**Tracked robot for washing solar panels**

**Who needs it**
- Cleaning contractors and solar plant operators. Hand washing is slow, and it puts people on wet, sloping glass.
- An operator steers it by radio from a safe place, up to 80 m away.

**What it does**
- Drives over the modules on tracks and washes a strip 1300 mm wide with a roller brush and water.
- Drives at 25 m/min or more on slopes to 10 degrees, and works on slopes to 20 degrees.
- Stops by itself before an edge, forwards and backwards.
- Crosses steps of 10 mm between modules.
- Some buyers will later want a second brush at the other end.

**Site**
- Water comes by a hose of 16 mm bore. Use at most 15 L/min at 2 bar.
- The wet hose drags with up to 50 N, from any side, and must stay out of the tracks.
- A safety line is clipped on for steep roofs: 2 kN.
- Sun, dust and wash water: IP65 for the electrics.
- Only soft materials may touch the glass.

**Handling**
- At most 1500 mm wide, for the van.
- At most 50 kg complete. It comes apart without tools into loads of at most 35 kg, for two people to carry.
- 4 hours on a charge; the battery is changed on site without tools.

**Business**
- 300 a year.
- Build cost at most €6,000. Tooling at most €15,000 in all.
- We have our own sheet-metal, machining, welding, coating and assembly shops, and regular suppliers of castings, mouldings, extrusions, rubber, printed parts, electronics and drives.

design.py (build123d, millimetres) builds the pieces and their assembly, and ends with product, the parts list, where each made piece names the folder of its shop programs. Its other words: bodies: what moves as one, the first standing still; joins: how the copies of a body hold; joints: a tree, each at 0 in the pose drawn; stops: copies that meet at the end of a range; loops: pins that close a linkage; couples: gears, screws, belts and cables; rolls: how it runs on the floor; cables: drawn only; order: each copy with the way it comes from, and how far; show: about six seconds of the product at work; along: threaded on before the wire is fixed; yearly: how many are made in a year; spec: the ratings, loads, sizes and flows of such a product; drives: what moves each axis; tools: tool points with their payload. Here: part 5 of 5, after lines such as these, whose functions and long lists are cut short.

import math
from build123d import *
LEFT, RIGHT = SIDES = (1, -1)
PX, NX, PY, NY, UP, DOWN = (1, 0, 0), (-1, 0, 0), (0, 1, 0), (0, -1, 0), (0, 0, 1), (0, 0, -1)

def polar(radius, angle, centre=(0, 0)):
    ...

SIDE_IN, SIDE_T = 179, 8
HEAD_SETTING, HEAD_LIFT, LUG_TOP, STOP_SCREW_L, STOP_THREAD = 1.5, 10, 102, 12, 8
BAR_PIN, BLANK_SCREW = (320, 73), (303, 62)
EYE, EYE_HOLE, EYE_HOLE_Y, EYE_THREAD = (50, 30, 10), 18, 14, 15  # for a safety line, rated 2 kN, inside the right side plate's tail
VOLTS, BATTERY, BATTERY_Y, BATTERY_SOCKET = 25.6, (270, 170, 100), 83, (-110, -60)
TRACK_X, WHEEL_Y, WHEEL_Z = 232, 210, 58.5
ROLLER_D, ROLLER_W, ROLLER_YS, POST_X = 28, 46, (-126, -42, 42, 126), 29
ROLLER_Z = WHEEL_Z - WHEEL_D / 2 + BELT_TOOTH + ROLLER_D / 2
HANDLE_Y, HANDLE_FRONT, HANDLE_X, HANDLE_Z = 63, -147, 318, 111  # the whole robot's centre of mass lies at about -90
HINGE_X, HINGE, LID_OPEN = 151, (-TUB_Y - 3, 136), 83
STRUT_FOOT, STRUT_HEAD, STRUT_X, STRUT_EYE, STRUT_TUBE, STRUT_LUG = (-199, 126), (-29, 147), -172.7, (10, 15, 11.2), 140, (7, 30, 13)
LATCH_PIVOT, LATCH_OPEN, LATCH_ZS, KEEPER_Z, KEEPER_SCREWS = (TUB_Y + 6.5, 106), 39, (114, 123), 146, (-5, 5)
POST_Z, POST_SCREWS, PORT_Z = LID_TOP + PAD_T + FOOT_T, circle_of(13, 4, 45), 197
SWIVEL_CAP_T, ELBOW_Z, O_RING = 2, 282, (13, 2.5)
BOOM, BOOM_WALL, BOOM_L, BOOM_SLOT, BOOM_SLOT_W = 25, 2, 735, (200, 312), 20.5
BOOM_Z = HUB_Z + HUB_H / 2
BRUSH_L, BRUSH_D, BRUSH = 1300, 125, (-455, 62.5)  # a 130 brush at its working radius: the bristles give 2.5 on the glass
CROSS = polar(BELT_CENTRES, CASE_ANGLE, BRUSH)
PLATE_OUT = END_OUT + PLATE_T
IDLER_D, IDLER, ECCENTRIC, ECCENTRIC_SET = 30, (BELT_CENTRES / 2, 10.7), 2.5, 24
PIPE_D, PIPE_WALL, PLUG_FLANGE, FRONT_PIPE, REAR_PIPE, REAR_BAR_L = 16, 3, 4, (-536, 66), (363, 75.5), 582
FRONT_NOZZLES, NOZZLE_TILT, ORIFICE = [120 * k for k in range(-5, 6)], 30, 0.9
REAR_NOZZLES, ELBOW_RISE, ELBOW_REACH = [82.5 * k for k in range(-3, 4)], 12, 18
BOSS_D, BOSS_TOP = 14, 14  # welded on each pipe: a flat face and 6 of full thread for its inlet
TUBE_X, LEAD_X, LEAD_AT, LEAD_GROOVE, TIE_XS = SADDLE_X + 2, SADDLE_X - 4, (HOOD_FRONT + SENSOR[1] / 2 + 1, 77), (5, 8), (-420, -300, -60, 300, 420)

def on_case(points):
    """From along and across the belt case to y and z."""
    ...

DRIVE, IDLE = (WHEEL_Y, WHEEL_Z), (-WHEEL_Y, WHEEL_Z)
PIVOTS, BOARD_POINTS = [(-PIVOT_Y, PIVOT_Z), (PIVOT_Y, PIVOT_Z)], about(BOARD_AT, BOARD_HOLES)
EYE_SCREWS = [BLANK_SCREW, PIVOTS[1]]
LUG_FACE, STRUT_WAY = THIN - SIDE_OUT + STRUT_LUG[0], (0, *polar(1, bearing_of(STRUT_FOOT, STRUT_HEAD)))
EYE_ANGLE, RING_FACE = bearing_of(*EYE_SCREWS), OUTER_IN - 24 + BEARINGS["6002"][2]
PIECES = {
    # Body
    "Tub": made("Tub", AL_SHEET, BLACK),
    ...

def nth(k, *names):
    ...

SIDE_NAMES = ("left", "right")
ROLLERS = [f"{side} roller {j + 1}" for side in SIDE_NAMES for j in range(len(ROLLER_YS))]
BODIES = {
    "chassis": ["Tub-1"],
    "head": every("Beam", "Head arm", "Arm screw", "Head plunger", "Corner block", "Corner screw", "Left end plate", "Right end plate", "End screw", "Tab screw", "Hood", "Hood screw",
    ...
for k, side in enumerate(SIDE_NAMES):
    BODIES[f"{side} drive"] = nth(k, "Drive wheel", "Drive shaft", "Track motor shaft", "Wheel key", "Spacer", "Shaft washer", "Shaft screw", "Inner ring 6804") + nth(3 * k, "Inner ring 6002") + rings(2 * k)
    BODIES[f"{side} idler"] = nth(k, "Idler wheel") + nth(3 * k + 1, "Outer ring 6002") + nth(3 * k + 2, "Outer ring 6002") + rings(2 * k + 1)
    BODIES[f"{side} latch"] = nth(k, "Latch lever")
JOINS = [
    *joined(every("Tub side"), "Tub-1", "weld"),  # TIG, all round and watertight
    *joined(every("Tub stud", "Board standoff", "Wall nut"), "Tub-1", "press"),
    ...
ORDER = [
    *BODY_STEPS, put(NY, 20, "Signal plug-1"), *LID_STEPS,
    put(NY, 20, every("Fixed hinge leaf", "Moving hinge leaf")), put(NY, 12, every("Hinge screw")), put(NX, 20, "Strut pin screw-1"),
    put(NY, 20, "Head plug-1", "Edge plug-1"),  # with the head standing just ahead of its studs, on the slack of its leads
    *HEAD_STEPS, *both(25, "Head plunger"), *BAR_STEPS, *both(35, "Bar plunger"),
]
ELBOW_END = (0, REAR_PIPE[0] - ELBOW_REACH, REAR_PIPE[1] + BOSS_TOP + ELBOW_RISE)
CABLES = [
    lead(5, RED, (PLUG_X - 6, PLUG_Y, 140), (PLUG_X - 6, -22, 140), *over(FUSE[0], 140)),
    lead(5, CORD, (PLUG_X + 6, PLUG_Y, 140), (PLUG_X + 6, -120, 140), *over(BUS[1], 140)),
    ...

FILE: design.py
def hinge(name, on, point, axis=PX, **more):
    return {"name": name, "type": "hinge", "on": on, "moves": name, "at": list(point), "axis": list(axis), **more}


def belted(follows, drive, follower, driver, belt):
    return {"follows": follows, "drive": drive, "between": [follower, driver], "belt": belt}


product = {
    "name": "Tracked solar panel cleaning robot",
    "yearly": 300,
    "pieces": PIECES,
    "bodies": BODIES,
    "joins": JOINS,

    "joints": [
        *[hinge(f"{side} {wheel}", "chassis", (s * TRACK_X, *centre)) for side, s in zip(SIDE_NAMES, SIDES) for wheel, centre in (("drive", DRIVE), ("idler", IDLE))],
        *[hinge(name, "chassis", (SIDES[k // 4] * TRACK_X, ROLLER_YS[k % 4], ROLLER_Z)) for k, name in enumerate(ROLLERS)],
        # The head hangs level on its stop screws, over an edge or a gap too, and rises where the brush meets a step
        hinge("head", "chassis", (0, *PIVOTS[0]), NX, range=[0, HEAD_LIFT], holds_by="load"),
        hinge("cross shaft", "head", (-400, *CROSS)),
        hinge("brush", "head", (0, *BRUSH)),
        hinge("tension wheel", "head", (-PLATE_OUT - 10, *on_case([IDLER])[0])),
        *[hinge(f"{side} latch", "chassis", (s * HINGE_X, *LATCH_PIVOT), NX, range=[0, LATCH_OPEN], holds_by=nth(k, "Latch lever", "Latch base"))
          for k, (side, s) in enumerate(zip(SIDE_NAMES, SIDES))],
        hinge("lid", "chassis", (0, *HINGE), range=[0, LID_OPEN], holds_by=["Strut rod-1", "Strut tube-1"], after={"left latch": LATCH_OPEN, "right latch": LATCH_OPEN}),
        hinge("strut", "chassis", (STRUT_X, *STRUT_FOOT)),
        {"name": "strut rod", "type": "slide", "on": "strut", "moves": "strut rod", "at": [STRUT_X, *STRUT_FOOT], "axis": list(STRUT_WAY)},
        hinge("boom", "lid", (0, 0, BOOM_Z), UP, holds_by=["Wave washer-1", "Swivel bush-2"]),  # 2 N m of drag; the hose turns it with 3 N
    ],
    "loops": [{"between": ["strut rod", "lid"], "at": [STRUT_X, *STRUT_HEAD], "axis": list(PX)}],
    "stops": [
        {"joint": "head", "at": 0, "between": ["Head plunger-1", "Stop screw-1"]},
        {"joint": "head", "at": HEAD_LIFT, "between": ["Head plunger-1", "Left side plate-1"]},
        {"joint": "lid", "at": LID_OPEN, "between": ["Strut rod-1", "Strut tube-1"]},
    ],
    "couples": [
        *[belted(f"{side} idler", f"{side} drive", *nth(k, "Idler wheel", "Drive wheel", "Track belt")) for k, side in enumerate(SIDE_NAMES)],
        *[belted(name, f"{SIDE_NAMES[k // 4]} drive", *nth(k, "Roller"), *nth(k // 4, "Drive wheel", "Track belt")) for k, name in enumerate(ROLLERS)],
        belted("brush", "cross shaft", "Pulley-2", "Pulley-1", "Brush belt-1"),
        {**belted("tension wheel", "cross shaft", "Tension wheel-1", "Pulley-1", "Brush belt-1"), "crossed": True},
    ],
    "drives": [
        # 0.32 N m x 30 x 0.8; 100 rpm x 32 teeth x 10 gives 32 m/min
        *[{"joint": f"{side} drive", "by": nth(k, "Track motor", "Track motor shaft"), "rated": 7.6, "peak": 19, "speed": 600, "brake": True} for k, side in enumerate(SIDE_NAMES)],
        # 0.48 N m x 9 x 0.9; 333 rpm; the driver's current limit keeps the peak to what the belt's teeth bear
        {"joint": "cross shaft", "by": ["Brush motor-1", "Brush motor shaft-1"], "rated": 3.8, "peak": 7.5, "speed": 2000},
    ],
    "tools": [{"on": "Bristle sleeve-1", "at": [0, BRUSH[0], 0], "payload_kg": 0}],
    "rolls": {"along": list(NY), "wheels": [[f"{side} drive", f"Drive wheel-{k + 1}"] for k, side in enumerate(SIDE_NAMES)]},
    "cables": CABLES,
    "order": ORDER,
    "show": [
        {"move": {"cross shaft": 360}, "seconds": 0.7, "steady": True},
        {"move": {"roll": 450, "cross shaft": 1440, "boom": 35}, "seconds": 2, "steady": True},
        {"move": {"roll": 600, "cross shaft": 1800, "head": HEAD_LIFT, "boom": 0}, "seconds": 0.7, "steady": True},
        {"move": {"roll": 750, "cross shaft": 2160, "head": 0, "boom": -35}, "seconds": 0.7, "steady": True},
        {"move": {"roll": 0, "cross shaft": 3240, "boom": 0}, "seconds": 2, "steady": True},
    ],
    "spec": {
        "size": [1359, None, 292], "grams": 39500, "volts": VOLTS, "watts": 170, "ip": 65, "run_hours": 4,
        "loads": [*[{"on": "Boom-1", "newtons": 50, "way": list(way), "at": [0, BOOM_L, BOOM_Z]} for way in (PY, DOWN)],
                  {"on": "Handle-1", "newtons": 200, "way": list(UP), "at": [HANDLE_X, 0, HANDLE_Z]},
                  {"on": "Line eye-1", "newtons": 2000, "way": list(PY), "at": [EYE_HOLE_Y - SIDE_IN, *polar(math.dist(*EYE_SCREWS) / 2 + EYE_HOLE / 2, EYE_ANGLE, BLANK_SCREW)]}],
        "flows": [
            {"of": "water", "bar": 4, "in": [0, 40, ELBOW_Z], "out": [0, -48, PORT_Z], "bore": 7.5},
            {"of": "water", "bar": 4, "in": [0, ELBOW_END[1] + 3, ELBOW_END[2]], "out": [REAR_NOZZLES[0], REAR_PIPE[0], REAR_PIPE[1] - 17.5], "bore": 0.8},
            {"of": "water", "bar": 4, "in": [TUBE_X, FRONT_PIPE[0], FRONT_PIPE[1] + BOSS_TOP + 10], "out": [FRONT_NOZZLES[0], *polar(17.5, NOZZLE_TILT - 90, FRONT_PIPE)], "bore": 0.8},
        ],
    },
}
